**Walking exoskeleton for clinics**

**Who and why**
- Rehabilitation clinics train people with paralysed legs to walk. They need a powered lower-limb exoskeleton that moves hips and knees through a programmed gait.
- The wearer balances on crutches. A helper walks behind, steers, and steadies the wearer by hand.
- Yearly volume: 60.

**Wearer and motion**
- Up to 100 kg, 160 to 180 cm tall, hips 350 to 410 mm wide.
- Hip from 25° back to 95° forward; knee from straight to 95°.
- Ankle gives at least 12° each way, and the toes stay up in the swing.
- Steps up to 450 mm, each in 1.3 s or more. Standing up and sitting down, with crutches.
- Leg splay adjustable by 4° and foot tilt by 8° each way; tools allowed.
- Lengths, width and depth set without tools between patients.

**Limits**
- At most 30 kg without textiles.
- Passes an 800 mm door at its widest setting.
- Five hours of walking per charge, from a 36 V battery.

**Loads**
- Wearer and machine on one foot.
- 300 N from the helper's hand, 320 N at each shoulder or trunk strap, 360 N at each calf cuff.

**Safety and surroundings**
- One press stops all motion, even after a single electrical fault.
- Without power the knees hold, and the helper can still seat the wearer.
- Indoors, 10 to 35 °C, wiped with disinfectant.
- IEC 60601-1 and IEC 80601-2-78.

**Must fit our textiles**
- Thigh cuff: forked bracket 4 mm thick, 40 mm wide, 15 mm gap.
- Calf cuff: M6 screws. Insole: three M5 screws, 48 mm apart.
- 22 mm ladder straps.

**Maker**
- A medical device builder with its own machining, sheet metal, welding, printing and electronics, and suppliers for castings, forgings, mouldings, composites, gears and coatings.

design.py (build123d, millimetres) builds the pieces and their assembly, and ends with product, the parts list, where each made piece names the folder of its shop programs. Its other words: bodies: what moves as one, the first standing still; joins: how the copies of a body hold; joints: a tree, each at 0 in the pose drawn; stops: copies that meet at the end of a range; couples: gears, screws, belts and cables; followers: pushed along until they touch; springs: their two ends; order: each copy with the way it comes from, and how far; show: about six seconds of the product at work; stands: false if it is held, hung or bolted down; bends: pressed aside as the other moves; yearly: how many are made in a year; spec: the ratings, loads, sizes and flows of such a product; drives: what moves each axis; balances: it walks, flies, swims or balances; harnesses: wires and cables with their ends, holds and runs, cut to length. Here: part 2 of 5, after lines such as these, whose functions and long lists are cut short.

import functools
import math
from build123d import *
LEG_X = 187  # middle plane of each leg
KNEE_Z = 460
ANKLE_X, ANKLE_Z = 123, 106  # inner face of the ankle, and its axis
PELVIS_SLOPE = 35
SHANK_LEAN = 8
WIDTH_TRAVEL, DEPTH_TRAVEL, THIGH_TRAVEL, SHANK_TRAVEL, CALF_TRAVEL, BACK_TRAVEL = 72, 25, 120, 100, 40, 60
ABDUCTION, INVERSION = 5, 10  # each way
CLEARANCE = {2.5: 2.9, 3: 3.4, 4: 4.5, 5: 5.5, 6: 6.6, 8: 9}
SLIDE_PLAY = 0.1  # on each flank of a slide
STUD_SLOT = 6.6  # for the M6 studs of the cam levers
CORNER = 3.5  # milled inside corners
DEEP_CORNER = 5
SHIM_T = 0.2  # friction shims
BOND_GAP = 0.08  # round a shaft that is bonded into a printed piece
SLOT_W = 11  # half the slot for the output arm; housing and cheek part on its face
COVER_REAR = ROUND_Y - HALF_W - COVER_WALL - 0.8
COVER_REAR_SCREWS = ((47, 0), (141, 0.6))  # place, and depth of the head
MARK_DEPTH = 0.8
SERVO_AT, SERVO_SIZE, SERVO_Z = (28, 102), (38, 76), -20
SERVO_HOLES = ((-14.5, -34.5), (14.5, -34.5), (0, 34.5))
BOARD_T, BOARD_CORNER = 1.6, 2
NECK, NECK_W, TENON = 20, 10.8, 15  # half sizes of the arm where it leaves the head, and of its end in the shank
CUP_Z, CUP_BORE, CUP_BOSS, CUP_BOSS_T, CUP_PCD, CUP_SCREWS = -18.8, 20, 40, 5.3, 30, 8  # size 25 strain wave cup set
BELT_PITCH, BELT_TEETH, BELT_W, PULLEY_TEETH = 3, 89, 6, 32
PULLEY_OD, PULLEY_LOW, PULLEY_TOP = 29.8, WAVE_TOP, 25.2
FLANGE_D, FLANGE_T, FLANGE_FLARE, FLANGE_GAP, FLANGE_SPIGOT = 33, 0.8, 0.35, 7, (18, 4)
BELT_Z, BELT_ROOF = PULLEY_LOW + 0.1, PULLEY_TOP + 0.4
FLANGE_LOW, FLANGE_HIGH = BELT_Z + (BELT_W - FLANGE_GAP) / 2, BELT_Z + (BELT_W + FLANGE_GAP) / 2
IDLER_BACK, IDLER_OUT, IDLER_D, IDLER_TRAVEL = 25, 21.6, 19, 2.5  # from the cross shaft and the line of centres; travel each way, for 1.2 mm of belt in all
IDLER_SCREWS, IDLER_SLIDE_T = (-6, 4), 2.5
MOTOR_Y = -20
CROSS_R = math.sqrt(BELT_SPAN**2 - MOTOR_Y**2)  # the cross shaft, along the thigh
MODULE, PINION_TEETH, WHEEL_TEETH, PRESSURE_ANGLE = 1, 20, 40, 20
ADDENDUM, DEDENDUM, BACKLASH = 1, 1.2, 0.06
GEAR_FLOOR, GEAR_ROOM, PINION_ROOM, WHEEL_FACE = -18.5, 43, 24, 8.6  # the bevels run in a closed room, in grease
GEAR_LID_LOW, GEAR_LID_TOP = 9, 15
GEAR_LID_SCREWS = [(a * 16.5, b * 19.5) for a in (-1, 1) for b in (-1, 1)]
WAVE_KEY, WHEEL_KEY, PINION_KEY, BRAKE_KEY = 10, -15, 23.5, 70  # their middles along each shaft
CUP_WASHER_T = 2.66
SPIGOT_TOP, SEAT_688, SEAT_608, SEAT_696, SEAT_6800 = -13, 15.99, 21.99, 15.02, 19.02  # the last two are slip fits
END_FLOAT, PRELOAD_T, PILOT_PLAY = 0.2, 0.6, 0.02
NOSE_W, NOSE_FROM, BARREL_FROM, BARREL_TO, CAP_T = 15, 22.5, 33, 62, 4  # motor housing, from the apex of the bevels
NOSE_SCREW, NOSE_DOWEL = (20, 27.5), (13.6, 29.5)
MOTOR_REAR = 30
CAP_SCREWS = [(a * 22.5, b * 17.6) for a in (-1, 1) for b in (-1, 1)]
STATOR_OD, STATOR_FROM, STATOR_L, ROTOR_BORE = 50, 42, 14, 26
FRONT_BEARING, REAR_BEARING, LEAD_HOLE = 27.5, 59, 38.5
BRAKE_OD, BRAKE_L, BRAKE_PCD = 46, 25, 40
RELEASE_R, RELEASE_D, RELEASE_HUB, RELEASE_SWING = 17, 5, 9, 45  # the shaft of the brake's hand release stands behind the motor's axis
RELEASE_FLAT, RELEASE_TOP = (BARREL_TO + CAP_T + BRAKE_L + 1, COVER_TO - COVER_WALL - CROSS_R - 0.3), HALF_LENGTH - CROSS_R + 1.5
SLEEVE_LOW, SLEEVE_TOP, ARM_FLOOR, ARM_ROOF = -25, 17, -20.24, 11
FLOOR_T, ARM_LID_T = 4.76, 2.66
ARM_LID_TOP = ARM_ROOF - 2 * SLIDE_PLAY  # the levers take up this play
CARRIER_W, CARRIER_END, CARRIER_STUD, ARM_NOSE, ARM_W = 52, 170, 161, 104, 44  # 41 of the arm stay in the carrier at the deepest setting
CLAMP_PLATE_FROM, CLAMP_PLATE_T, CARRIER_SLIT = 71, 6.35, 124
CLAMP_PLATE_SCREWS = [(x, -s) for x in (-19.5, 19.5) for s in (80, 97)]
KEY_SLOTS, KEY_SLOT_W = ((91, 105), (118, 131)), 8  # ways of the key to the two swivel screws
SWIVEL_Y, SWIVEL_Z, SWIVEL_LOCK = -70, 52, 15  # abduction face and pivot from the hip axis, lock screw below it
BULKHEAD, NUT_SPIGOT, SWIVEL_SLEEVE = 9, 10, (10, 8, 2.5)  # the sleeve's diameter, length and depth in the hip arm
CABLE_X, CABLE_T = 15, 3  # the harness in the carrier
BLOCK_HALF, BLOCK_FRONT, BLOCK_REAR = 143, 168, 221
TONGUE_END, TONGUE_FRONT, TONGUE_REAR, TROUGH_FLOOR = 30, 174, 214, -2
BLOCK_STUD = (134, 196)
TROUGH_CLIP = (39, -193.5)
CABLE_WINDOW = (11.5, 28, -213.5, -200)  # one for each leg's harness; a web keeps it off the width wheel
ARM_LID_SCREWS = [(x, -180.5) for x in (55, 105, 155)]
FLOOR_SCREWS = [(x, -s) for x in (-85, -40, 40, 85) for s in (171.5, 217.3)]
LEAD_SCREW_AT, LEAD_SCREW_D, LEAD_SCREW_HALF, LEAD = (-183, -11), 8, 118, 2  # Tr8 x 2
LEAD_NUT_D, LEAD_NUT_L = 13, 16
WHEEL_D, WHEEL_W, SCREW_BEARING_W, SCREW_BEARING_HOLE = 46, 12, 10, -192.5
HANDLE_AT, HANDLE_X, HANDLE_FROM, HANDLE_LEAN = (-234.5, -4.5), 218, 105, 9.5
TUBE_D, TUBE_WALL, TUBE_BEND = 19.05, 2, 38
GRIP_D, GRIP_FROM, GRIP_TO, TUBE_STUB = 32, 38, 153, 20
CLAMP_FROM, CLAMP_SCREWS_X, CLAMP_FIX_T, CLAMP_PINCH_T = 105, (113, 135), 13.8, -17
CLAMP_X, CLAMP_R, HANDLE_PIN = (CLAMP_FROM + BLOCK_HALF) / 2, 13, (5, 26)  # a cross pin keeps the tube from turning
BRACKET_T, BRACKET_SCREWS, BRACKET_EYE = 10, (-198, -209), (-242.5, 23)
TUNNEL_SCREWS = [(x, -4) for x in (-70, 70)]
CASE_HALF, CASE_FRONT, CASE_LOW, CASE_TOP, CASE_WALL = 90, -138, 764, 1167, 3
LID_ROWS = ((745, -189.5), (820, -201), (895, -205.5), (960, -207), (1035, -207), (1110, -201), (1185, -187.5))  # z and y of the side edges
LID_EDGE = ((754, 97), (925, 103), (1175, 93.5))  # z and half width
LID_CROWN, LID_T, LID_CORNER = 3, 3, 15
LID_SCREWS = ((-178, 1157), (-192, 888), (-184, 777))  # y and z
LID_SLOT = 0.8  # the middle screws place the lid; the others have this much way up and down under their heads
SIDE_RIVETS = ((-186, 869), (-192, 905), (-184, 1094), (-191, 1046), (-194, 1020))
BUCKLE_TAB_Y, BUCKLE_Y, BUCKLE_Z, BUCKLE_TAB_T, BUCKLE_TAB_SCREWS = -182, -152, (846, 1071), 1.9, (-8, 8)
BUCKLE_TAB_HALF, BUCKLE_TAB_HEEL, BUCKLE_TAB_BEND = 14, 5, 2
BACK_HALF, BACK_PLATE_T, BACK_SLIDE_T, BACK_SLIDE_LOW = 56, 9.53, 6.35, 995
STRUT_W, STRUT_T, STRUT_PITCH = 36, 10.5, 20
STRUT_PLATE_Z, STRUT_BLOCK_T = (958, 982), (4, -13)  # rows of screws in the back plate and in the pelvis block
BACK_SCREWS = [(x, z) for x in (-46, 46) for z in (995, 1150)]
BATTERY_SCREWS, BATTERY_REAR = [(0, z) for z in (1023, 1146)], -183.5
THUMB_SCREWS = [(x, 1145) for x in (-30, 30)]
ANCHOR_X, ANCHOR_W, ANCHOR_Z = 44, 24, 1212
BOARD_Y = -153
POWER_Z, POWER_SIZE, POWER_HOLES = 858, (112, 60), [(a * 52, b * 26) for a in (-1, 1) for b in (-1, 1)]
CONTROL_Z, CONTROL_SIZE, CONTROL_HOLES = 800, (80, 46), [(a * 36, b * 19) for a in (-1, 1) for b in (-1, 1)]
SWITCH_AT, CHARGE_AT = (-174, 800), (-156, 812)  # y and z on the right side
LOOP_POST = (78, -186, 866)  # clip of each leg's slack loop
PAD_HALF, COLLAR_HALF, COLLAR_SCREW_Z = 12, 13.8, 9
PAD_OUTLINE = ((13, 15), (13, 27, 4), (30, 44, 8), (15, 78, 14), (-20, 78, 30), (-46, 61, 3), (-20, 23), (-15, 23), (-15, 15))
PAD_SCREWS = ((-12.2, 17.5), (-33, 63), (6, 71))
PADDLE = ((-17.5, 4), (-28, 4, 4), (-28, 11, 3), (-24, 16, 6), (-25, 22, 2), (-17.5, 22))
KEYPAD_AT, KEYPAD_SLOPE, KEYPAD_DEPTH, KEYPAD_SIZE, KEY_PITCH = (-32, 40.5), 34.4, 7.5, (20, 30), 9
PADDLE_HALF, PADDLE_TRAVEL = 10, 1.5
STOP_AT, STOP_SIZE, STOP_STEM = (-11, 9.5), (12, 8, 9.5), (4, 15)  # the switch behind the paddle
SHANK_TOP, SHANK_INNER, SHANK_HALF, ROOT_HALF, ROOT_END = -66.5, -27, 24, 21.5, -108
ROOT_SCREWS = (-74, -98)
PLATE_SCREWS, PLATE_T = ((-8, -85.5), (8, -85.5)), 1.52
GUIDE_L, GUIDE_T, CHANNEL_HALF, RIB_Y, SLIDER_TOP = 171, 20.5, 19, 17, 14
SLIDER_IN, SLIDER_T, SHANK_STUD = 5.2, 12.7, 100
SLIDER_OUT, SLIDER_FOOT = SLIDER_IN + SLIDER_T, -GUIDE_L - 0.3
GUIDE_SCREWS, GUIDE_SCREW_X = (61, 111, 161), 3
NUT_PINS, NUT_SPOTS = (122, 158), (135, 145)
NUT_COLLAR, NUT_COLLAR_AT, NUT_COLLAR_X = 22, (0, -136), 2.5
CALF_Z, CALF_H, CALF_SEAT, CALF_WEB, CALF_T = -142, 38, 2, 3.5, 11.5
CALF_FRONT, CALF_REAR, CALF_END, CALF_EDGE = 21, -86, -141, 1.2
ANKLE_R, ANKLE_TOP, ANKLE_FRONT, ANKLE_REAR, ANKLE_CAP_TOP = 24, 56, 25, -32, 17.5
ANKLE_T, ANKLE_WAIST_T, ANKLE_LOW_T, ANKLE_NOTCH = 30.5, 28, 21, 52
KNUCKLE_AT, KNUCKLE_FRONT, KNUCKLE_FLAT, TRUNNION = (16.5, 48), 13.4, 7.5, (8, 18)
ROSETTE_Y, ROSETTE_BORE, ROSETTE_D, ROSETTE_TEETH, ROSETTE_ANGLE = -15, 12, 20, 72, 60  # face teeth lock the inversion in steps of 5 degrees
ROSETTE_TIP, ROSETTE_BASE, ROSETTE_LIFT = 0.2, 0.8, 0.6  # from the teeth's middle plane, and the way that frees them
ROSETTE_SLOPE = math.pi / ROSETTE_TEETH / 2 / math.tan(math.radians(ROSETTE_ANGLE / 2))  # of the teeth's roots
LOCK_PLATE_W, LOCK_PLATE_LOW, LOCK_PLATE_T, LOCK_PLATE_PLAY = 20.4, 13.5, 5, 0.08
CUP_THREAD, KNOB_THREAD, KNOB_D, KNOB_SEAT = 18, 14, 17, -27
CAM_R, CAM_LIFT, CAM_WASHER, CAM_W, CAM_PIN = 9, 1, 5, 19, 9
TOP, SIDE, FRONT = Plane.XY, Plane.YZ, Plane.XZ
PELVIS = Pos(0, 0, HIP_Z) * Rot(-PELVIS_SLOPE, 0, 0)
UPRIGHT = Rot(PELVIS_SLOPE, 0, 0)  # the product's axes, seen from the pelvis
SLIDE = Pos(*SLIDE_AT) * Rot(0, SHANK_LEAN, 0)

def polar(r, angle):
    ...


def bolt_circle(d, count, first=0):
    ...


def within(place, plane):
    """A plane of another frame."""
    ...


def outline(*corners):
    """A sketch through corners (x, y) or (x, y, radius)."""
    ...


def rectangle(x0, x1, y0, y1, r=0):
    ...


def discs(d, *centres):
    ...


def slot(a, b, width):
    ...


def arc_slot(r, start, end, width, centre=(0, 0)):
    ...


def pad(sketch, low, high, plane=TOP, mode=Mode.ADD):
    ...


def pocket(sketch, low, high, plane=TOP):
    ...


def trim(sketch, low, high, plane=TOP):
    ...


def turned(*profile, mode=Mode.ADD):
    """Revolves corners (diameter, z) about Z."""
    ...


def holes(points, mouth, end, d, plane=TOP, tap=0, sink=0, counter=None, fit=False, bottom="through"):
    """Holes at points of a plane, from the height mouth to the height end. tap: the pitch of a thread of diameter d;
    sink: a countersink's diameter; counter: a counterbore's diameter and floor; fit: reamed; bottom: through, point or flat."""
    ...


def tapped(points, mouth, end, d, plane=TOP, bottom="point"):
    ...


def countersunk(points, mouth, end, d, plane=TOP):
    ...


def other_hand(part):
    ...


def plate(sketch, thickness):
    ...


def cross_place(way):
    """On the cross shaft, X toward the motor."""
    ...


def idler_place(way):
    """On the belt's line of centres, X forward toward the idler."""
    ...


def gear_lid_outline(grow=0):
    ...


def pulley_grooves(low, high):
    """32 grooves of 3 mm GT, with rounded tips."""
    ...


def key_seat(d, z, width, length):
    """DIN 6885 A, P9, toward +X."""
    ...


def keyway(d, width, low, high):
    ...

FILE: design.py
def make_cross_shaft():
    """Its pulley guides the belt between two flared flanges; the upper one is screwed on."""
    low, shoulder, flange, floor = GEAR_FLOOR - 5, GEAR_LID_LOW + 5, FLANGE_LOW - FLANGE_T, FLANGE_HIGH - FLANGE_SPIGOT[1]
    with BuildPart() as shaft:
        turned((0, low), (7, low), (8, low + 0.5), (8, -WHEEL_FACE), (9.8, -WHEEL_FACE), (9.8, GEAR_LID_LOW - 1), (10.01, GEAR_LID_LOW - 0.5), (10.01, shoulder), (12, shoulder), (12, flange), (FLANGE_D, flange),
               (FLANGE_D, FLANGE_LOW - FLANGE_FLARE), (PULLEY_OD, FLANGE_LOW), (PULLEY_OD, FLANGE_HIGH), (0, FLANGE_HIGH))
        holes([(0, 0)], FLANGE_HIGH, floor, FLANGE_SPIGOT[0], bottom="flat")
        tapped([(0, 0)], FLANGE_HIGH, floor - 6.5, 4)
        pulley_grooves(FLANGE_LOW, FLANGE_HIGH)
        key_seat(8, WHEEL_KEY, 2, 6)
    return shaft.part


def make_pulley_flange():
    d, low = FLANGE_SPIGOT[0] - 0.1, -FLANGE_SPIGOT[1]
    with BuildPart() as flange:
        turned((0, low), (d - 1, low), (d, low + 0.5), (d, 0), (PULLEY_OD, 0), (FLANGE_D, FLANGE_FLARE), (FLANGE_D, FLANGE_T), (0, FLANGE_T))
        countersunk([(0, 0)], FLANGE_T, low, 4)
    return flange.part


def idler_screws(way):
    return [tuple((idler_place(way) * Pos(x, 0)).position)[:2] for x in IDLER_SCREWS]


def make_gear_lid():
    """Shuts the bevels' room on flange sealant and carries the cross shaft's sealed upper bearing; the same at hip and knee."""
    (middle, _), (x, y) = [tuple((cross_place(1).inverse() * Pos(*p)).position)[:2] for p in idler_screws(1)]
    with BuildPart() as lid:
        pad(gear_lid_outline(), SLOT_W, GEAR_LID_TOP)
        pad(discs(GEAR_ROOM - 2 * PILOT_PLAY), GEAR_LID_LOW, SLOT_W)
        pocket(rectangle(12.5, 40, -9, 9, CORNER), GEAR_LID_LOW, PINION_ROOM / 2)
        pocket(discs(SEAT_6800), GEAR_LID_LOW, GEAR_LID_LOW + 5 + END_FLOAT)
        pocket(discs(17), GEAR_LID_LOW, GEAR_LID_TOP)
        countersunk(GEAR_LID_SCREWS, GEAR_LID_TOP, SLOT_W, 3)
        tapped([(middle, 0), (x, y), (x, -y)], GEAR_LID_TOP, SLOT_W, 3, bottom="through")
    return lid.part


def make_idler_slide():
    """Pushed in until each strand carries 65 N, then screwed fast."""
    seat, top = GEAR_LID_TOP + IDLER_SLIDE_T, BELT_Z + BELT_W
    with BuildPart() as slide:
        pad(slot((IDLER_SCREWS[0] - IDLER_TRAVEL, 0), (IDLER_OUT, 0), 12), GEAR_LID_TOP, seat)
        pad(discs(10.4, (IDLER_OUT, 0)), seat, BELT_Z)
        pad(discs(7.97, (IDLER_OUT, 0)), BELT_Z, top)  # slip seat of a 698 bearing, for retaining compound
        chamfer(slide.edges().group_by(Axis.Z)[-1], 0.4)
        pocket(slot((IDLER_SCREWS[0] - IDLER_TRAVEL, 0), (IDLER_SCREWS[1] + IDLER_TRAVEL, 0), CLEARANCE[3]), GEAR_LID_TOP, seat)
    return slide.part


def bevel_gap(teeth, mate):
    """One gap of a straight bevel gear about Z, toward +X, with the apex at the origin."""
    cone, pressure = math.atan2(teeth, mate), math.radians(PRESSURE_ANGLE)
    pitch_r = MODULE * teeth / 2
    back_r = pitch_r / math.cos(cone)  # the involute is laid out on the back cone
    base_r = back_r * math.cos(pressure)
    involute = lambda a: math.tan(a) - a

    def point(r, side, scale):
        half = (math.pi * MODULE / 2 + BACKLASH) / (2 * back_r) - involute(pressure) + involute(math.acos(min(base_r / r, 1)))
        h = r * math.cos(half) - back_r
        return Vector(pitch_r + h * math.cos(cone), side * r * math.sin(half), MODULE * mate / 2 - h * math.sin(cone)) * scale

    root, tip = back_r - DEDENDUM, back_r + ADDENDUM + 0.2
    flank = (max(root, base_r + 0.1), back_r + 0.2, tip)

    def section(scale):
        floor = [point(r, side, scale) for r, side in dict.fromkeys(((flank[0], 1), (root, 1), (root, -1), (flank[0], -1)))]
        lines = [Edge.make_line(a, b) for a, b in [*zip(floor, floor[1:]), (point(tip, -1, scale), point(tip, 1, scale))]]
        return Wire(lines + [Edge.make_three_point_arc(*[point(r, side, scale) for r in flank]) for side in (-1, 1)])

    return Solid.make_loft([section(0.68), section(1.15)], ruled=True)


def make_bevel_pinion():
    with BuildPart() as gear:
        turned((8, 14.9), (12.4, 14.9), (15.7, 14.1), (21.8, 19.6), (17, 20.8), (16, 20.8), (16, 25), (12, 25), (12, FRONT_BEARING), (8.6, FRONT_BEARING), (8, FRONT_BEARING - 0.3))
        with PolarLocations(0, PINION_TEETH, 180 / PINION_TEETH):
            add(bevel_gap(PINION_TEETH, WHEEL_TEETH), mode=Mode.SUBTRACT)
        keyway(8, 2, 0, 30)
    return gear.part


def make_bevel_wheel():
    with BuildPart() as gear:
        turned((8, WHEEL_FACE + 0.3), (8.6, WHEEL_FACE), (27.4, WHEEL_FACE), (29.4, 6.6), (40.9, 9.1), (37.5, 12.5), (20, 12.5), (20, -GEAR_FLOOR - 0.4), (10.6, -GEAR_FLOOR - 0.4), (10.6, -GEAR_FLOOR), (8.6, -GEAR_FLOOR), (8, -GEAR_FLOOR - 0.3))
        with PolarLocations(0, WHEEL_TEETH):
            add(bevel_gap(WHEEL_TEETH, PINION_TEETH), mode=Mode.SUBTRACT)
        keyway(8, 2, 0, 30)
    return gear.part


def motor_outline():
    return rectangle(-MOTOR_REAR, 27, -26.5, 26.5) & discs(65)


def make_motor_housing():
    """Along Z from the apex of the bevels; the leads leave toward +X."""
    with BuildPart() as part:
        pad(motor_outline(), BARREL_FROM, BARREL_TO)
        pocket(rectangle(25, 28, -30, 30), BARREL_FROM, BARREL_FROM + 1.6)  # clears the housing's corner
        pad(rectangle(-25, 25, -NOSE_W, NOSE_W, 1), NOSE_FROM, BARREL_FROM)
        turned((0, 20), (18, 20), (18, FRONT_BEARING), (SEAT_608, FRONT_BEARING), (SEAT_608, 34.7), (22.6, 35), (47.6, 35), (47.6, STATOR_FROM), (STATOR_OD + 0.05, STATOR_FROM), (STATOR_OD + 0.05, BARREL_TO - 0.3),
               (STATOR_OD + 0.65, BARREL_TO), (0, BARREL_TO), mode=Mode.SUBTRACT)
        tapped(CAP_SCREWS, BARREL_TO, BARREL_TO - 7, 3)
        holes([(side * NOSE_SCREW[0], NOSE_SCREW[1]) for side in (-1, 1)], NOSE_W, 0, CLEARANCE[4], FRONT, counter=(7.5, NOSE_W - 2))
        holes([(side * NOSE_SCREW[0], NOSE_SCREW[1]) for side in (-1, 1)], -NOSE_W, 0, CLEARANCE[4], FRONT, counter=(7.5, 2 - NOSE_W))
        holes([(side * NOSE_DOWEL[0], NOSE_DOWEL[1]) for side in (-1, 1)], NOSE_W, -NOSE_W, 3.02, FRONT, fit=True)
        holes([(0, LEAD_HOLE)], 27, 22, 6, SIDE)
        tapped([(0, COVER_REAR_SCREWS[1][0] - CROSS_R)], -MOTOR_REAR, -24, 3, SIDE, bottom="through")
    return part.part


def make_motor_cap():
    """Steel at the knee, where its rear face is the brake's friction face; aluminium at the hip."""
    top = BARREL_TO + CAP_T
    with BuildPart() as cap:
        pad(motor_outline(), BARREL_TO, top)
        pad(discs(STATOR_OD), BARREL_TO - 1, BARREL_TO)
        pad(discs(20), REAR_BEARING, BARREL_TO)
        pocket(discs(SEAT_696), REAR_BEARING, REAR_BEARING + 5 + PRELOAD_T)  # the bearing floats on a wave washer
        holes([(0, 0)], REAR_BEARING + 5 + PRELOAD_T, top, 10)
        holes(CAP_SCREWS, BARREL_TO, top, CLEARANCE[3])
        tapped(bolt_circle(BRAKE_PCD, 3), BARREL_TO - 1, top, 3, bottom="through")
    return cap.part


def release_flat(grow=0):
    return discs(RELEASE_D + 2 * grow) - rectangle(RELEASE_D / 2 - 1 + grow, RELEASE_D, -RELEASE_D, RELEASE_D)


def make_release_lever():
    """Lies in the gap between the two covers, its tip at their rear. Flicked aside, it frees the knee without power; the gearing still damps the fall."""
    tip = COVER_REAR - MOTOR_Y + RELEASE_R - 2
    with BuildPart() as lever:
        pad(discs(RELEASE_HUB), RELEASE_FLAT[0], RELEASE_TOP)
        pad(outline((0, -4), (0, 4), (tip, 6, 2), (tip, -6, 2)), RELEASE_TOP - 3, RELEASE_TOP)
        pocket(release_flat(BOND_GAP), *RELEASE_FLAT)
    return lever.part


def motor_shaft(braked):
    end, rotor = BARREL_TO + CAP_T + BRAKE_L * braked + 3, STATOR_FROM - 2
    with BuildPart() as shaft:
        turned((0, 19), (7, 19), (8, 19.5), (8, FRONT_BEARING + 7), (12, FRONT_BEARING + 7), (12, rotor - 1.5), (28, rotor - 1.5), (28, rotor), (ROTOR_BORE - 0.03, rotor), (ROTOR_BORE - 0.03, 56.5), (ROTOR_BORE - 1, 57),
               (12, 57), (12, REAR_BEARING - 0.4), (8.6, REAR_BEARING - 0.4), (8.6, REAR_BEARING), (6, REAR_BEARING), (6, end - 0.4), (5.2, end), (0, end))
        holes(bolt_circle(18, 8), rotor - 1.5, REAR_BEARING, 5)  # lighten the hub
        key_seat(8, PINION_KEY, 2, 6)
        if braked:
            key_seat(6, BRAKE_KEY, 2, 6)
    return shaft.part


def make_hip_motor_shaft():
    return motor_shaft(False)


def make_knee_motor_shaft():
    return motor_shaft(True)


def cup_ring(thickness):
    return plate(discs(CUP_BOSS) - discs(CUP_BORE + 1) - discs(CLEARANCE[5], *bolt_circle(CUP_PCD, CUP_SCREWS, 22.5)), thickness)


def make_cup_washer():
    return cup_ring(CUP_WASHER_T)


def board(size, points, d):
    with BuildPart() as pcb:
        pad(rectangle(-size[0] / 2, size[0] / 2, -size[1] / 2, size[1] / 2, BOARD_CORNER), 0, BOARD_T)
        if points:
            holes(points, BOARD_T, 0, d)
    return pcb.part


def make_servo_board():
    return board(SERVO_SIZE, SERVO_HOLES, 2.7)


def make_power_board():
    return board(POWER_SIZE, POWER_HOLES, 3.2)


def make_control_board():
    return board(CONTROL_SIZE, CONTROL_HOLES, 3.2)


def make_keypad_board():
    return board(KEYPAD_SIZE, (), 0)


# ======================================================================== pelvis and handles


def make_hip_carrier():
    half, upright = CARRIER_W / 2, within(UPRIGHT, FRONT)
    lock = arc_slot(SWIVEL_LOCK, 270 - ABDUCTION + 0.4, 270 + ABDUCTION - 0.4, 8.2, (0, SWIVEL_Z))
    with BuildPart() as carrier:
        pad(outline((-CLAMP_PLATE_FROM, ARM_FLOOR), (-75, 5, 12), (-84, SLEEVE_TOP, 3), (-CARRIER_END, SLEEVE_TOP), (-CARRIER_END, ARM_FLOOR + 0.8), (-CARRIER_SLIT, ARM_FLOOR + 0.8), (-CARRIER_SLIT, ARM_FLOOR)),
            -half, half, SIDE)
        chamfer(carrier.edges().filter_by(Axis.Y).group_by(Axis.Z)[-1], 0.8)
        pocket(rectangle(-ARM_W / 2 - SLIDE_PLAY, ARM_W / 2 + SLIDE_PLAY, -200, 0.5 - ARM_NOSE, DEEP_CORNER), ARM_FLOOR, ARM_ROOF)
        pocket(rectangle(-13, 13, 0, 100), 0, SHIM_T - SWIVEL_Y, upright)  # fork round the hip arm
        pocket(slot((0, SWIVEL_Z), (0, SWIVEL_Z - SWIVEL_LOCK), 16.5), BULKHEAD - SWIVEL_Y, 125, upright)  # heads of the swivel screws
        pocket(lock, -SWIVEL_Y, 100, upright)
        for side in (-1, 1):  # finger dents
            pocket(rectangle(-158, -119, -13, 11, 4) + slot((-90, -9), (-90, 7), 10) + slot((-109, -9), (-109, 7), 10), side * (half - MARK_DEPTH), side * half, SIDE)
        holes([(0, SWIVEL_Z)], -SWIVEL_Y, BULKHEAD - SWIVEL_Y, 8.2, upright, counter=(SWIVEL_SLEEVE[0] + 0.1, SWIVEL_SLEEVE[1] - SWIVEL_SLEEVE[2] + 0.3 - SWIVEL_Y))
        holes([(CABLE_X, CABLE_T)], 72, ARM_NOSE, 7, FRONT)
        holes([(0, -CARRIER_STUD)], SLEEVE_TOP, ARM_ROOF, STUD_SLOT)
        tapped(CLAMP_PLATE_SCREWS, ARM_FLOOR, ARM_FLOOR + 11, 5)
    return carrier.part


def make_carrier_plate():
    with BuildPart() as flat:
        pad(rectangle(-CARRIER_W / 2, CARRIER_W / 2, -CARRIER_END, -CLAMP_PLATE_FROM, 1) - [slot((0, -a), (0, -b), KEY_SLOT_W) for a, b in KEY_SLOTS], 0, CLAMP_PLATE_T)
        pocket(slot((0, -87), (0, -91), 15), 0, CLAMP_PLATE_T)  # for the lock screw's head
        holes([(0, -CARRIER_STUD)], 0, CLAMP_PLATE_T, NUT_SPIGOT, sink=NUT_SPIGOT + 1, fit=True)
        countersunk(CLAMP_PLATE_SCREWS, 0, CLAMP_PLATE_T, 5)
    return flat.part


def arm_plan(inset):
    """The right pelvis arm from above."""
    half, front, rear = ARM_W / 2 - inset, -TONGUE_FRONT - inset, -TONGUE_REAR + inset
    return outline((TONGUE_END, front), (TONGUE_END, rear), (LEG_X + half, rear, 40 - inset), (LEG_X + half, -ARM_NOSE, DEEP_CORNER), (LEG_X - half, -ARM_NOSE, DEEP_CORNER), (LEG_X - half, front, CORNER + inset))


def arm_slots():
    slack = (STUD_SLOT - 6) / 2
    return slot((LEG_X, slack - CARRIER_STUD), (LEG_X, DEPTH_TRAVEL - slack - CARRIER_STUD), STUD_SLOT) + slot((BLOCK_STUD[0] - slack, -BLOCK_STUD[1]), (BLOCK_STUD[0] - WIDTH_TRAVEL + slack, -BLOCK_STUD[1]), STUD_SLOT)


def make_right_pelvis_arm():
    top, wide = ARM_LID_TOP - ARM_LID_T, 18.7
    with BuildPart() as arm:
        pad(arm_plan(0), ARM_FLOOR, top)
        for level, size in ((0, 3), (-1, 1.5)):
            chamfer([e for e in arm.faces().sort_by(Axis.Z)[level].edges() if e.center().X > TONGUE_END + 1], size)
        pocket(outline((0, -186), (0, -210), (LEG_X + wide, -210, 36), (LEG_X + wide, -100), (LEG_X - wide, -100), (LEG_X - wide, -186, 16)), TROUGH_FLOOR, top)  # cable trough
        pocket(slot((LEG_X, -ARM_NOSE), (LEG_X, -122), KEY_SLOT_W), ARM_FLOOR, top)  # the key's way to the swivel's pivot screw
        pocket(arm_slots(), ARM_FLOOR, top)
        tapped(ARM_LID_SCREWS, top, top - 7, 3)
        tapped([TROUGH_CLIP], TROUGH_FLOOR, TROUGH_FLOOR - 9, 4)
        holes([LEAD_SCREW_AT], TONGUE_END, TONGUE_END + LEAD_NUT_L, LEAD_NUT_D, SIDE, fit=True, bottom="point")
        holes([LEAD_SCREW_AT], TONGUE_END + LEAD_NUT_L, LEAD_SCREW_HALF + 1, 9, SIDE, bottom="point")
    return arm.part


def make_left_pelvis_arm():
    return other_hand(make_right_pelvis_arm())


def make_right_arm_lid():
    with BuildPart() as lid:
        pad(arm_plan(1.5) - arm_slots(), 0, ARM_LID_T)
        countersunk(ARM_LID_SCREWS, ARM_LID_T, 0, 3)
    return lid.part


def make_left_arm_lid():
    return other_hand(make_right_arm_lid())


def both_sides(*points):
    return [(side * x, *rest) for x, *rest in points for side in (-1, 1)]


def strut_points(rows):
    return both_sides(*[(BACK_HALF - STRUT_W / 2 + k * STRUT_PITCH / 2, row) for k in (-1, 1) for row in rows])


def make_pelvis_block():
    with BuildPart() as block:
        pad(outline((-BLOCK_FRONT, ARM_FLOOR), (-BLOCK_FRONT, SLEEVE_TOP - 2), (-BLOCK_FRONT - 2, SLEEVE_TOP), (-BLOCK_REAR, SLEEVE_TOP), (-BLOCK_REAR, ARM_FLOOR)), -BLOCK_HALF, BLOCK_HALF, SIDE)
        pocket(rectangle(-200, 200, -TONGUE_REAR - SLIDE_PLAY, -TONGUE_FRONT + SLIDE_PLAY), ARM_FLOOR, ARM_ROOF)
        pocket(rectangle(-WHEEL_W / 2 - 1, WHEEL_W / 2 + 1, -198, -160, DEEP_CORNER), ARM_FLOOR, LEAD_SCREW_AT[1] + WHEEL_D / 2 + 0.6)  # the width wheel looks out here
        holes(both_sides((BLOCK_STUD[0], -BLOCK_STUD[1])), SLEEVE_TOP, ARM_ROOF, STUD_SLOT)
        tapped(FLOOR_SCREWS, ARM_FLOOR, ARM_FLOOR + 7, 3)
        tapped(strut_points(STRUT_BLOCK_T), BLOCK_FRONT, TONGUE_FRONT, 5, FRONT, bottom="through")
        tapped(both_sides(*[(CASE_HALF + BRACKET_T / 2, y) for y in BRACKET_SCREWS]), SLEEVE_TOP, ARM_ROOF, 4, bottom="through")
        tapped(both_sides(*[(x, CLAMP_PINCH_T) for x in CLAMP_SCREWS_X]) + TUNNEL_SCREWS, BLOCK_REAR, TONGUE_REAR, 4, FRONT, bottom="through")
        tapped(both_sides(*[(x, CLAMP_FIX_T) for x in CLAMP_SCREWS_X]), BLOCK_REAR, BLOCK_REAR - 8.5, 4, FRONT)
    return block.part


def screw_bearing_points():
    return both_sides((WHEEL_W / 2 + 0.1 + SCREW_BEARING_W / 2, SCREW_BEARING_HOLE))


def cable_windows(margin=0, reach=0):
    inner, outer, rear, front = CABLE_WINDOW
    window = rectangle(inner, outer + margin, rear - margin, front + reach, 4)
    return window + Pos(-inner - outer - margin, 0) * window


def make_pelvis_floor():
    with BuildPart() as flat:
        pad(rectangle(-BLOCK_HALF, BLOCK_HALF, -BLOCK_REAR, -BLOCK_FRONT, 1), 0, FLOOR_T)
        holes(both_sides((BLOCK_STUD[0], -BLOCK_STUD[1])), 0, FLOOR_T, NUT_SPIGOT, sink=NUT_SPIGOT + 1, fit=True)
        pocket(cable_windows() + rectangle(-WHEEL_W / 2 - 0.5, WHEEL_W / 2 + 0.5, -205, -160), 0, FLOOR_T)  # for the harnesses and the wheel
        for side in (-1, 1):  # each end is a tongue that its lever draws against the arm
            for s in (TONGUE_FRONT + 2, TONGUE_REAR - 2):
                pocket(slot((side * 100, -s), (side * 150, -s), 4), 0, FLOOR_T)
        countersunk(FLOOR_SCREWS + screw_bearing_points(), 0, FLOOR_T, 3)
    return flat.part


def make_screw_bearing():
    """Carries the width screw and takes its thrust from the wheel."""
    with BuildPart() as block:
        pad(rectangle(-197, -TONGUE_FRONT, ARM_FLOOR, ARM_ROOF, 1), -SCREW_BEARING_W / 2, SCREW_BEARING_W / 2, SIDE)
        holes([LEAD_SCREW_AT], SCREW_BEARING_W / 2, -SCREW_BEARING_W / 2, LEAD_SCREW_D + 0.1, SIDE)
        tapped([(0, SCREW_BEARING_HOLE)], ARM_FLOOR, ARM_FLOOR + 9, 3)
    return block.part


def make_width_wheel():
    with BuildPart() as wheel:
        pad(discs(WHEEL_D) - discs(7, *bolt_circle(WHEEL_D + 4, 12, 15)), -WHEEL_W / 2, WHEEL_W / 2)
        holes([(0, 0)], WHEEL_W / 2, -WHEEL_W / 2, LEAD_SCREW_D + 0.02, fit=True)
        tapped([(0, 0)], WHEEL_D / 2, 2, 4, SIDE, bottom="through")
    return wheel.part


def make_clamp_nut():
    with BuildPart() as nut:
        turned((0, -4), (NUT_SPIGOT - 0.6, -4), (NUT_SPIGOT + 0.04, -3.2), (NUT_SPIGOT + 0.04, 0), (17.5, 0), (17.5, 10), (15.5, 11), (0, 11))
        tapped([(0, 0)], 11, -4, 6, bottom="through")
    return nut.part


def make_handle_clamp():
    """The same on both sides: its screws stand evenly about its middle."""
    (y, t), half = HANDLE_AT, (BLOCK_HALF - CLAMP_FROM) / 2
    xs = [x - CLAMP_FROM - half for x in CLAMP_SCREWS_X]
    with BuildPart() as clamp:
        pad(outline((-BLOCK_REAR, -22), (-BLOCK_REAR, SLEEVE_TOP + 1), (-BLOCK_REAR - 5, SLEEVE_TOP + 1, 1), (-BLOCK_REAR - 5, t + CLAMP_R), (y - CLAMP_R, t + CLAMP_R, CLAMP_R), (y - CLAMP_R, -13, 4), (-240, -13), (-240, -22, 1)), -half, half, SIDE)
        pocket(discs(TUBE_D + 0.05, HANDLE_AT), -half, half, SIDE)
        pocket(rectangle(y - 0.9, y + 0.9, -30, t), -half, half, SIDE)
        holes([(x, CLAMP_FIX_T) for x in xs], BLOCK_REAR + 5, BLOCK_REAR, CLEARANCE[4], FRONT)
        holes([(x, CLAMP_PINCH_T) for x in xs], 248, BLOCK_REAR, CLEARANCE[4], FRONT, counter=(7.5, 240))
        holes([(0, 0)], CLAMP_R, CLAMP_R - 1 - HANDLE_PIN[1], HANDLE_PIN[0] - 0.02, within(Pos(0, y, t) * Rot(PELVIS_SLOPE - HANDLE_LEAN, 0, 0), TOP), fit=True, bottom="point")
    return clamp.part


def make_handle_tube():
    """From its inner end along X, then up along Z."""
    with BuildPart() as handle:
        with BuildLine() as path:
            FilletPolyline((HANDLE_FROM, 0, 0), (HANDLE_X, 0, 0), (HANDLE_X, 0, GRIP_TO + TUBE_STUB), radius=TUBE_BEND)
        with BuildSketch(SIDE.offset(HANDLE_FROM)):
            Circle(TUBE_D / 2)
            Circle(TUBE_D / 2 - TUBE_WALL, mode=Mode.SUBTRACT)
        sweep(path=path.line)
        holes([(CLAMP_X, 0)], TUBE_D / 2, -TUBE_D / 2, HANDLE_PIN[0] + 0.1)
    return handle.part


def make_end_fitting():
    """Closes the left handle."""
    with BuildPart() as fitting:
        turned((TUBE_D + 0.25, 0.5), (28, 0.5), (28, 22, 2), (22, 23), (22, 41, 3), (0, 41), (0, TUBE_STUB), (TUBE_D + 0.25, TUBE_STUB))
        pocket(rectangle(5.5, 20, -20, 20), 35, 45)
        holes([(0, 36)], -11, 11, 4, SIDE)
        holes([(0, 30)], 11, -11, 4, FRONT)
        holes([(0, COLLAR_SCREW_Z)], -14, -8, 4, SIDE)
    return fitting.part


def keypad_place():
    """Z looks out of the pad's rear face, Y runs up it."""
    return Pos(0, *KEYPAD_AT) * Rot(90 + KEYPAD_SLOPE, 0, 0)


def stop_place():
    """On the stop switch's back, Z toward the helper."""
    return Pos(0, *STOP_AT) * FRONT.location


def stop_section(grow=0, flange=0):
    w, h, _ = STOP_SIZE
    return rectangle(-w / 2 - grow - flange, w / 2 + grow + flange, -h / 2 - grow, h / 2 + grow)

def key_points():
    return [(0, k * KEY_PITCH) for k in (-1, 0, 1)]


@functools.cache
def pad_shell():
    keys, (w, h) = within(keypad_place(), TOP), KEYPAD_SIZE
    with BuildPart() as collar:
        pad(rectangle(-COLLAR_HALF, COLLAR_HALF, -18, 14), 0.5, 24)
        fillet(collar.edges(), 2)
    with BuildPart() as shell:
        pad(outline(*PAD_OUTLINE), -PAD_HALF, PAD_HALF, SIDE)
        chamfer([e for f in shell.faces().filter_by(Axis.X) for e in f.edges()], 1.2)
        add(collar.part)
        pocket(outline((6, 20), (6, 26), (26, 45, 4), (17, 66, 2), (1, 66, 3), (1, 75), (-15, 75, 8), (-26, 70), (-26, 58), (-34.5, 54), (-15, 26), (-7, 26), (-7, 20)), 2.5 - PAD_HALF, PAD_HALF - 2.5, SIDE)
        for side in (-1, 1):  # ledges behind the keypad board
            pad(Pos(side * 8, 0) * rectangle(-2, 2, -h / 2, h / 2), -KEYPAD_DEPTH - BOARD_T - 2, -KEYPAD_DEPTH - BOARD_T, keys)
        pocket(discs(TUBE_D), 0, TUBE_STUB)
        pocket(rectangle(-7.5, 7.5, -h / 2 - 1, h / 2 + 1, 2), -2.5, 5, keys)  # the keys lie sunk against a chance touch
        pocket(rectangle(-6, 6, -h / 2 + 1, h / 2 - 1, 1), -KEYPAD_DEPTH, 0, keys)
        pocket(rectangle(-w / 2 - 0.1, w / 2 + 0.1, -h / 2 - 0.1, h / 2 + 0.1), -KEYPAD_DEPTH - BOARD_T, -4, keys)  # holds key mat and board
        pocket(rectangle(-30, PADDLE[0][0] + PADDLE_TRAVEL, PADDLE[0][1] - 0.3, PADDLE[-1][1] + 0.3), -PADDLE_HALF - 0.3, PADDLE_HALF + 0.3, SIDE)
        pocket(stop_section(0.1), 0, STOP_SIZE[2], within(stop_place(), TOP))
        pocket(stop_section(0.1, 2), 0, 1.6, within(stop_place(), TOP))
        pocket(outline((-17, 13), (-14.4, 13), (-14.4, 21), (-9, 28), (-14, 28), (-17, 24)), -3, 3, SIDE)  # for the stop switch's leads
    return shell.part


def make_inner_pad_shell():
    with BuildPart() as half:
        add(pad_shell())
        split(bisect_by=SIDE, keep=Keep.BOTTOM)
        holes(PAD_SCREWS, -COLLAR_HALF, 0, 3.2, SIDE, counter=(6, -6))
        holes([(0, COLLAR_SCREW_Z)], -COLLAR_HALF, -TUBE_D / 2 + 1, 4, SIDE)
    return half.part


def make_outer_pad_shell():
    with BuildPart() as half:
        add(pad_shell())
        split(bisect_by=SIDE)
        holes(PAD_SCREWS, 0, 7.8, 2.3, SIDE, bottom="flat")
    return half.part


def make_stop_paddle():
    """Stands 10 mm out of the pad toward the helper, right above the grip, for thumb or palm. A press latches the stop; a second one changes nothing."""
    switch = within(stop_place(), TOP)
    with BuildPart() as paddle:
        pad(outline(*PADDLE), -PADDLE_HALF, PADDLE_HALF, SIDE)
        pocket(stop_section(0.25), 0, STOP_SIZE[2] + PADDLE_TRAVEL + 0.2, switch)
        pocket(discs(STOP_STEM[0] + 2 * BOND_GAP), 0, STOP_STEM[1], switch)
        pocket(rectangle(PADDLE[0][0] - PADDLE_TRAVEL, PADDLE[0][0], STOP_AT[1], PADDLE[-1][1]), -3.5, 3.5, SIDE)  # clears the switch's leads
    return paddle.part


def make_key_mat():
    """Lies on the keypad board, over its three switches."""
    w, h = KEYPAD_SIZE
    with BuildPart() as mat:
        extrude(rectangle(-w / 2, w / 2, -h / 2, h / 2, 1), amount=KEYPAD_DEPTH - 4, dir=Z, taper=1)
        pocket(rectangle(-w / 2 + 2, w / 2 - 2, -h / 2 + 1, h / 2 - 1, 1), 0, KEYPAD_DEPTH - 4.8)
        for x, y in key_points():
            pad(rectangle(x - 5, x + 5, y - 3.5, y + 3.5, 1.5), KEYPAD_DEPTH - 4, KEYPAD_DEPTH - 1.5)
            pad(discs(3, (x, y)), 2.25, KEYPAD_DEPTH - 4)
    return mat.part


# ======================================================================== backpack


@functools.cache
def behind_lid(depth):
    """All that lies behind a surface this far inside the lid's outer face."""
    half, sections = LID_EDGE[1][1] + 5, []
    for z, y in LID_ROWS:
        a, b, c, d = (-half, y + depth, z), (half, y + depth, z), (half, -240, z), (-half, -240, z)
        sections.append(Wire([Edge.make_three_point_arc(a, (0, y + depth - LID_CROWN, z), b), Edge.make_line(b, c), Edge.make_line(c, d), Edge.make_line(d, a)]))
    return Solid.make_loft(sections)


def make_backpack_lid():
    inside = CASE_HALF - CASE_WALL
    with BuildPart() as tabs:
        for y, z in LID_SCREWS:
            for side in (-1, 1):
                pad(slot((y, z), (y - 30, z), 11), side * (inside - 6), side * inside, SIDE)
        add(behind_lid(1), mode=Mode.SUBTRACT)
    with BuildPart() as lid:
        with BuildSketch(FRONT.offset(165)) as face:
            with BuildLine():
                for side in (-1, 1):
                    ThreePointArc(*[(side * x, z) for z, x in LID_EDGE])
                for (z, x), bulge in ((LID_EDGE[0], -1), (LID_EDGE[-1], 2)):
                    ThreePointArc((-x, z), (0, z + bulge), (x, z))
            make_face()
            fillet(face.vertices(), LID_CORNER)
        extrude(amount=60)
        add(behind_lid(LID_T), mode=Mode.INTERSECT)
        add(behind_lid(0), mode=Mode.SUBTRACT)
        add(tabs.part)
        for side in (-1, 1):
            holes(LID_SCREWS, side * inside, side * (inside - 6), 4, SIDE)
    return lid.part


def case_profile(inset):
    front = CASE_FRONT - inset
    return outline((front, CASE_TOP - inset, 1), (front, 800, 110), (front - 10, CASE_LOW + inset, 2), (-230, CASE_LOW + inset), (-230, CASE_TOP - inset))


def board_points():
    return [(x, z + h) for z, points in ((POWER_Z, POWER_HOLES), (CONTROL_Z, CONTROL_HOLES)) for x, h in points]


def buckle_tab_points():
    return [(BUCKLE_TAB_Y, z + h) for z in BUCKLE_Z for h in BUCKLE_TAB_SCREWS]


def make_backpack_case():
    """Battery above the pelvis block, boards below it."""
    inside, sloped, play = CASE_HALF - CASE_WALL, within(PELVIS, SIDE), 0.2
    with BuildPart() as room:
        pad(case_profile(CASE_WALL), -inside, inside, SIDE)
        pocket(rectangle(-BLOCK_REAR - CASE_WALL, -100, SLEEVE_LOW - CASE_WALL, SLEEVE_TOP + CASE_WALL, 3), -inside, inside, sloped)
        pocket(discs(8, *board_points()), -CASE_FRONT, -BOARD_Y, FRONT)
        for x, y, z in both_sides(LOOP_POST):
            pocket(slot((x, z), (math.copysign(inside, x), z), 11), -CASE_FRONT, -y, FRONT)
        for side in (-1, 1):
            pocket(discs(9, *buckle_tab_points()), side * (inside - 3), side * inside, SIDE)
            pocket(discs(11, BRACKET_EYE), side * (inside - 4), side * inside, sloped)
    with BuildPart() as case:
        pad(case_profile(0), -CASE_HALF, CASE_HALF, SIDE)
        add(room.part, mode=Mode.SUBTRACT)
        add(behind_lid(LID_T + 0.3), mode=Mode.SUBTRACT)
        pocket(rectangle(-BLOCK_REAR, -100, SLEEVE_LOW - play, SLEEVE_TOP + play), -CASE_HALF, CASE_HALF, sloped)  # sits astride the pelvis block
        pocket(cable_windows(2, 100) + rectangle(-8, 8, -205, -100), SLEEVE_LOW - 10, SLEEVE_LOW, within(PELVIS, TOP))  # open to the front: the case slides on past both harnesses and the wheel
        for z in BUCKLE_Z:  # the buckle tabs lie flush in the front wall
            pocket(rectangle(-CASE_HALF, CASE_HALF, CASE_FRONT - 10, CASE_FRONT) - buckle_tab_section(0), z - BUCKLE_TAB_HALF - 0.3, z + BUCKLE_TAB_HALF + 0.3)
        holes(TUNNEL_SCREWS, BLOCK_REAR + CASE_WALL, BLOCK_REAR, CLEARANCE[4], within(PELVIS, FRONT))
        holes([HANDLE_AT], CASE_HALF, inside, 9, sloped)
        holes(board_points(), -BOARD_Y, -BOARD_Y - 6, 4, FRONT, bottom="flat")
        holes([(x, z) for x, y, z in both_sides(LOOP_POST)], -LOOP_POST[1], -LOOP_POST[1] - 9, 5, FRONT, bottom="flat")
        countersunk(BACK_SCREWS, CASE_WALL - CASE_FRONT, -CASE_FRONT, 4, FRONT)
        holes(BATTERY_SCREWS, -CASE_FRONT, CASE_WALL - CASE_FRONT, CLEARANCE[5], FRONT)
        for side in (-1, 1):
            pocket(discs(4, *SIDE_RIVETS), side * (CASE_HALF - MARK_DEPTH), side * CASE_HALF, SIDE)
            holes([LID_SCREWS[1]], side * CASE_HALF, side * inside, CLEARANCE[3], SIDE)
            pocket(Sketch() + [slot((y, z - LID_SLOT), (y, z + LID_SLOT), CLEARANCE[3]) for y, z in LID_SCREWS[::2]], side * inside, side * CASE_HALF, SIDE)
            holes(buckle_tab_points(), side * CASE_HALF, side * (inside - 3), 4, SIDE)
            pocket(Sketch() + [slot((BUCKLE_Y, z), (CASE_FRONT, z), 6.4) for z in BUCKLE_Z], side * (CASE_HALF - 1.8), side * CASE_HALF, SIDE)  # for the heads of the buckles' screws
            holes([BRACKET_EYE], side * CASE_HALF, side * (inside - 4), 5, sloped)
        pocket(Pos(*SWITCH_AT) * rectangle(-6.6, 6.6, -9.6, 9.6), inside, CASE_HALF, SIDE)
        holes([CHARGE_AT], CASE_HALF, inside, 12.2, SIDE)
    return case.part


def make_case_bracket():
    """Stands on the pelvis block against each side of the case."""
    with BuildPart() as bracket:
        pad(outline((-192, SLEEVE_TOP), (-192, SLEEVE_TOP + 4.5, 1), (-220, SLEEVE_TOP + 4.5, 8), (-248, 31, 5), (-248, SLEEVE_TOP, 4)), -BRACKET_T / 2, BRACKET_T / 2, SIDE)
        holes([(0, y) for y in BRACKET_SCREWS], SLEEVE_TOP + 4.5, SLEEVE_TOP, CLEARANCE[4])
        holes([BRACKET_EYE], BRACKET_T / 2, -BRACKET_T / 2, CLEARANCE[4], SIDE)
    return bracket.part


def make_back_plate():
    with BuildPart() as flat:
        pad(rectangle(-BACK_HALF, BACK_HALF, 950, 1160, 6) - rectangle(-38, 38, 1032, 1132, 10) - rectangle(STRUT_W - BACK_HALF, BACK_HALF - STRUT_W, 900, 1014, 10), 0, BACK_PLATE_T)
        tapped(strut_points(STRUT_PLATE_Z), BACK_PLATE_T, 0, 5, bottom="through")
        tapped(BACK_SCREWS, BACK_PLATE_T, 0, 4, bottom="through")
        tapped(THUMB_SCREWS, BACK_PLATE_T, 0, 6, bottom="through")
        countersunk(BATTERY_SCREWS, 0, BACK_PLATE_T, 5)
    return flat.part


def make_back_strut():
    """Takes one hip's torque from the pelvis block into the back plate."""
    face, top, slope = CASE_FRONT + BACK_PLATE_T, STRUT_PLATE_Z[1] + 9, math.radians(PELVIS_SLOPE)
    sloped = lambda out, t: tuple((PELVIS * Pos(0, out - BLOCK_FRONT, t)).position)[1:]
    bend = lambda out: sloped(out, (face + out + (BLOCK_FRONT - out) * math.cos(slope)) / math.sin(slope))
    relief = Pos(*bend(0)) * discs(20, polar(9.9, 180 - PELVIS_SLOPE / 2))
    columns = (-STRUT_PITCH / 2, STRUT_PITCH / 2)
    with BuildPart() as strut:
        pad(outline((face, top), bend(0), sloped(0, -22), (*sloped(STRUT_T, -22), 3), (*bend(STRUT_T), 12), (face + STRUT_T, top, 3)) - relief, -STRUT_W / 2, STRUT_W / 2, SIDE)
        countersunk([(x, z) for x in columns for z in STRUT_PLATE_Z], -face - STRUT_T, -face, 5, FRONT)
        countersunk([(x, t) for x in columns for t in STRUT_BLOCK_T], BLOCK_FRONT - STRUT_T, BLOCK_FRONT, 5, within(PELVIS, FRONT))
    return strut.part


def make_back_slide():
    """Carries the two shoulder strap anchors. Its legs bear on the back plate 90 mm below the thumb screws at the highest setting."""
    inner, top, leg = ANCHOR_X - ANCHOR_W / 2, ANCHOR_Z + 8, BACK_SLIDE_LOW
    half = [(inner, 1162, 10), (inner, top, 8), (BACK_HALF, top, 8), (BACK_HALF, 1085, 20), (51, leg, 4), (39, leg, 4), (20, 1075, 10), (20, 1138, 10)]
    slots = [slot((x, z - 0.3), (x, z - BACK_TRAVEL + 0.3), STUD_SLOT) for x, z in THUMB_SCREWS]
    with BuildPart() as flat:
        pad(outline(*half, *[(-x, z, r) for x, z, r in half[::-1]]) - slots, 0, BACK_SLIDE_T)
        countersunk(both_sides((ANCHOR_X, ANCHOR_Z)), 0, BACK_SLIDE_T, 3)
    return flat.part


def buckle_tab_section(grow):
    """The case from above, as the tab wraps it."""
    half, front, r = CASE_HALF + grow, CASE_FRONT - BUCKLE_TAB_T + grow, BUCKLE_TAB_BEND + grow
    return outline((-half, BUCKLE_TAB_Y - BUCKLE_TAB_HEEL), (half, BUCKLE_TAB_Y - BUCKLE_TAB_HEEL), (half, front, r), (-half, front, r))


def make_buckle_tab():
    """One strap round the case's front carries a left and a right buckle, so their outward pulls meet in metal."""
    with BuildPart() as tab:
        pad(buckle_tab_section(BUCKLE_TAB_T) - buckle_tab_section(0), -BUCKLE_TAB_HALF, BUCKLE_TAB_HALF)
        for side in (-1, 1):
            holes([(BUCKLE_Y, 0), *[(BUCKLE_TAB_Y, z) for z in BUCKLE_TAB_SCREWS]], side * (CASE_HALF + BUCKLE_TAB_T), side * CASE_HALF, CLEARANCE[3], SIDE)
    return tab.part


# ======================================================================== shank, ankle and foot


def on_slide(out, down, *radius):
    """A point of the leaning slide, as X and Z of the shank."""
    p = (SLIDE * Pos(out, 0, -down)).position
    return (p.X, p.Z, *radius)


def make_shank_guide():
    leaning, seat = within(SLIDE, SIDE), CALF_SEAT + 2
    with BuildPart() as guide:
        pad(outline((SHANK_INNER, SHANK_TOP), on_slide(0, 0), on_slide(0, GUIDE_L), on_slide(GUIDE_T + 0.5, GUIDE_L), on_slide(GUIDE_T + 1.5, 88, 110), (seat, -172, 12), (seat, ROOT_END - 6, 10), (NECK_W, ROOT_END), (NECK_W, SHANK_TOP)),
            -SHANK_HALF, SHANK_HALF, FRONT)
        for side in (-1, 1):
            pocket(outline((side * ROOT_HALF, -60), (side * ROOT_HALF, -105), (side * SHANK_HALF, ROOT_END), (side * SHANK_HALF, -60)), -40, 20, SIDE)
        pocket(rectangle(-TENON - 0.02, TENON + 0.02, ROOT_END, -50, DEEP_CORNER), -NECK_W, 20, SIDE)  # takes the knee arm
        pocket(rectangle(-40, 40, CALF_Z - CALF_H / 2 - SLIDE_PLAY, CALF_Z + CALF_H / 2 + SLIDE_PLAY), CALF_SEAT, 20, SIDE)
        pocket(rectangle(-CHANNEL_HALF - SLIDE_PLAY, CHANNEL_HALF + SLIDE_PLAY, -200, SLIDER_TOP + 0.5, DEEP_CORNER), -10, SLIDER_OUT, leaning)
        pocket(rectangle(-RIB_Y, RIB_Y, -200, -46, 7), GUIDE_T, 50, leaning)  # between the ribs
        pocket(Sketch() + [slot((-3, -a), (3, -a), 1.3) for a in range(SHANK_STUD + 14, SHANK_STUD + 50, 5)], GUIDE_T - 0.3, GUIDE_T, leaning)
        holes([(0, -SHANK_STUD)], GUIDE_T, SLIDER_OUT, STUD_SLOT, leaning)
        tapped([(0, CALF_Z)], CALF_SEAT, CALF_SEAT - 11, 6, SIDE, bottom="flat")
        holes([(0, ROOT_SCREWS[0])], SHANK_INNER, SHANK_INNER + 3, 4, SIDE, bottom="point")
        for side in (-1, 1):
            countersunk([(0, z) for z in ROOT_SCREWS], side * ROOT_HALF, side * TENON, 6, FRONT)
            holes([(-15.5, z) for z in ROOT_SCREWS], side * ROOT_HALF, 0, 6, FRONT, sink=8.5)  # open holes beside the root screws
            holes([(GUIDE_SCREW_X, -a) for a in GUIDE_SCREWS], side * SHANK_HALF, side * CHANNEL_HALF, CLEARANCE[2.5], within(SLIDE, FRONT), counter=(4.8, side * (SHANK_HALF - 3)))
    return guide.part


def make_shank_cover():
    """Closes the slider's channel; in the slide's frame."""
    with BuildPart() as lid:
        half = CHANNEL_HALF + SLIDE_PLAY
        pad(outline((-half, -GUIDE_L), (half, -GUIDE_L), (half, SLIDER_TOP + 0.3, 5.5), (-half, SLIDER_TOP + 0.3, 5.5)) - rectangle(-8, 8, -166.5, 10, CORNER), 0, SLIDER_IN - 0.15, SIDE)
        pocket(discs(NUT_COLLAR + 0.3, NUT_COLLAR_AT), NUT_COLLAR_X - CAM_LIFT, SLIDER_IN, SIDE)
        chamfer(lid.edges().group_by(Axis.Z)[0].sort_by(Axis.X)[-1], 3.8)  # clears the root of the slider's foot
        for side in (-1, 1):
            tapped([(GUIDE_SCREW_X, -a) for a in GUIDE_SCREWS], side * half, side * 12, 2.5, FRONT)
    return lid.part


def knuckle_on_slide():
    """The inversion axis, as X and Z of the slide."""
    p = (SLIDE.inverse() * Pos(ANKLE_X + KNUCKLE_AT[0] - LEG_X, 0, ANKLE_Z + KNUCKLE_AT[1] - KNEE_Z)).position
    return p.X, p.Z


@functools.cache
def rosette(first):
    """A ring of face teeth that look along Z, their middle plane at z = 0."""
    def gap(r):
        root, top = -ROSETTE_SLOPE * r, ROSETTE_TIP + 0.01
        half = (top - root) * math.tan(math.radians(ROSETTE_ANGLE / 2))
        return (SIDE.offset(r) * outline((0, root), (half, top), (-half, top))).wire()

    with BuildPart(mode=Mode.PRIVATE) as ring:
        pad(discs(ROSETTE_D) - discs(ROSETTE_BORE), -ROSETTE_BASE, ROSETTE_TIP)
        with PolarLocations(0, ROSETTE_TEETH, 360 * first / ROSETTE_TEETH):
            add(Solid.make_loft([gap(ROSETTE_BORE / 2 - 0.2), gap(ROSETTE_D / 2 + 0.2)], ruled=True), mode=Mode.SUBTRACT)
    return ring.part


def slider_rosette():
    x, z = knuckle_on_slide()
    return Pos(x, ROSETTE_Y, z) * FRONT.location * Rot(0, 0, SHANK_LEAN)


def make_right_shank_slider():
    """38 x 12.7: drawn right out, wearer and machine on one foot make 110 MPa. Its foot overhangs the ankle block's front ear, which meets it at each end of the inversion."""
    end, r, ears, teeth = SLIDER_FOOT, ROSETTE_D / 2, ANKLE_TOP - KNUCKLE_AT[1], slider_rosette() * rosette(0)
    block = lambda tilt: Pos(*knuckle_on_slide()) * Rot(0, 0, SHANK_LEAN + tilt)
    on_block = lambda tilt, out, up, *radius: (*tuple((block(tilt) * Pos(out, up)).position)[:2], *radius)
    eye = [on_block(0, *polar(r / math.cos(math.radians(b - a) / 2), (a + b) / 2), r) for a, b in ((180 - INVERSION, 270), (270, 360 + 2 * INVERSION))]
    toe = on_block(-INVERSION, -r, ears)
    with BuildPart() as slider:
        pad(outline((SLIDER_IN, SLIDER_TOP), (SLIDER_IN, end, DEEP_CORNER), (toe[0], end), toe, *eye, on_block(2 * INVERSION, r, 6, DEEP_CORNER), (SLIDER_OUT, end - 1), (SLIDER_OUT, SLIDER_TOP)), -CHANNEL_HALF, CHANNEL_HALF, FRONT)
        pocket(outline(on_block(-INVERSION, -15, ears), on_block(0, 0, ears / math.cos(math.radians(INVERSION))), on_block(INVERSION, 20, ears), on_block(0, 20, -15), on_block(0, -15, -15)),
               -KNUCKLE_FRONT, -CHANNEL_HALF, FRONT)
        pocket(block(-15) * rectangle(-r, r, -r, -KNUCKLE_FLAT), 0, -CHANNEL_HALF, FRONT)  # clears the toe spring
        pocket(rectangle(-30, 30, -220, end), -ROSETTE_Y - ROSETTE_BASE, CHANNEL_HALF, FRONT)
        trim(rectangle(-CHANNEL_HALF, CHANNEL_HALF, -220, SLIDER_TOP, 5.5), -20, 30, SIDE)
        pocket(slot((0, SHANK_TRAVEL - SHANK_STUD - 0.3), (0, 0.3 - NUT_PINS[1]), STUD_SLOT), 0, 20, SIDE)
        tapped([knuckle_on_slide()], -ROSETTE_Y - ROSETTE_BASE, -5.5, 8, FRONT, bottom="through")
        holes([knuckle_on_slide()], -KNUCKLE_FRONT, -5.5, TRUNNION[0] + 0.03, FRONT, fit=True, bottom="flat")
        add(teeth)
    return slider.part


def make_left_shank_slider():
    return other_hand(make_right_shank_slider())


def make_lock_plate():
    """Keyed between the ankle block's walls. With the screw at 25 N m (12.5 kN at the least) its teeth hold 170 N m without any friction."""
    teeth = rosette(0.5)
    with BuildPart() as lock:
        pad(rectangle(-LOCK_PLATE_W / 2, LOCK_PLATE_W / 2, -LOCK_PLATE_LOW, ANKLE_TOP - KNUCKLE_AT[1], 1), -LOCK_PLATE_T, -ROSETTE_BASE)
        add(teeth)
        pocket(rectangle(-20, 20, ANKLE_TOP - KNUCKLE_AT[1], 20), -1, 1)
        holes([(0, 0)], -ROSETTE_BASE, -LOCK_PLATE_T, 8.2)
    return lock.part


def shank_nut_outline():
    return rectangle(-7.5, 7.5, -166, 9 - SHANK_STUD, 3)


def make_shank_nut():
    """The shank's lever draws it, with its friction shim, against the slider; its collar passes the load on to the cover."""
    with BuildSketch() as collar:
        with Locations(NUT_COLLAR_AT):
            Circle(NUT_COLLAR / 2)
            Rectangle(15, 30)
        fillet([v for v in collar.vertices() if 1 < abs(v.Y - NUT_COLLAR_AT[1]) < 14], CORNER)
    with BuildPart() as nut:
        pad(shank_nut_outline(), 0, SLIDER_IN - SHIM_T, SIDE)
        pad(collar.sketch, NUT_COLLAR_X, SLIDER_IN - SHIM_T, SIDE)
        tapped([(0, -SHANK_STUD)], SLIDER_IN - SHIM_T, 0, 6, SIDE, bottom="through")
        holes([(0, -a) for a in NUT_PINS], SLIDER_IN - SHIM_T, 0, 6, SIDE, fit=True)
        holes([(0, -a) for a in NUT_SPOTS], 0, MARK_DEPTH, 6, SIDE, bottom="flat")
    return nut.part


def make_calf_bracket():
    """X outward from the leg's middle plane, Z about its own middle; the same on both legs."""
    out, rear = CALF_SEAT + CALF_T, CALF_REAR + 9
    with BuildPart() as channel:
        pad(outline((CALF_SEAT + CALF_WEB, 40), (CALF_SEAT + CALF_WEB, rear - CALF_WEB, 15.5), (-150, rear - CALF_WEB), (-150, -100), (30, -100), (30, 40)), -12, 12)
        trim(rectangle(CALF_END + 4, 50, -12, 12, 8), -50, 110, FRONT)
    with BuildPart() as bracket:
        pad(outline((CALF_END, CALF_FRONT), (CALF_END, CALF_REAR, 2), (out, CALF_REAR, 26), (out, CALF_FRONT, 5)), -CALF_H / 2, CALF_H / 2)
        chamfer(bracket.edges().filter_by(Axis.Z, reverse=True), CALF_EDGE)
        pocket(outline((CALF_SEAT, 40), (CALF_SEAT, rear, 12), (-150, rear), (-150, 40)), -CALF_H / 2, CALF_H / 2)
        add(channel.part, mode=Mode.SUBTRACT)
        pocket(slot((-0.3, 0), (0.3 - CALF_TRAVEL, 0), STUD_SLOT), -10, 20, SIDE)
        pocket(slot((CALF_END + 16, 0), (CALF_END + 72, 0), STUD_SLOT), 70, 100, FRONT)  # for the calf cuff's screws
    return bracket.part


def make_root_plate():
    half = [(ROOT_HALF, SHANK_TOP, 1), (ROOT_HALF, -101), (SHANK_HALF, -105), (SHANK_HALF, ROOT_END, 1)]
    return plate(outline(*half, *[(-y, *rest) for y, *rest in half[::-1]]) - discs(CLEARANCE[3], *PLATE_SCREWS), PLATE_T)


def ankle_outline():
    return outline((ANKLE_FRONT, ANKLE_TOP, 1), (ANKLE_REAR, ANKLE_TOP, 1), (ANKLE_REAR, 37.5, 1), (KNOB_SEAT, 36, CORNER), (KNOB_SEAT, 16, 4), (-ANKLE_R, 8, 8), (-ANKLE_R, -ANKLE_R, ANKLE_R), (ANKLE_R, -ANKLE_R, ANKLE_R),
                   (ANKLE_R, 8), (ANKLE_FRONT, 20))


def ankle_body(inner, top):
    """What block and cap are cut from; it thins toward the pivot."""
    pad(ankle_outline() & rectangle(-40, 40, -40, top), inner, ANKLE_T, SIDE)
    pocket(outline((ANKLE_T, ANKLE_TOP), (ANKLE_WAIST_T, ANKLE_CAP_TOP), (ANKLE_LOW_T, 10, 3), (ANKLE_LOW_T, -30), (40, -30), (40, ANKLE_TOP)), -40, 40, FRONT)
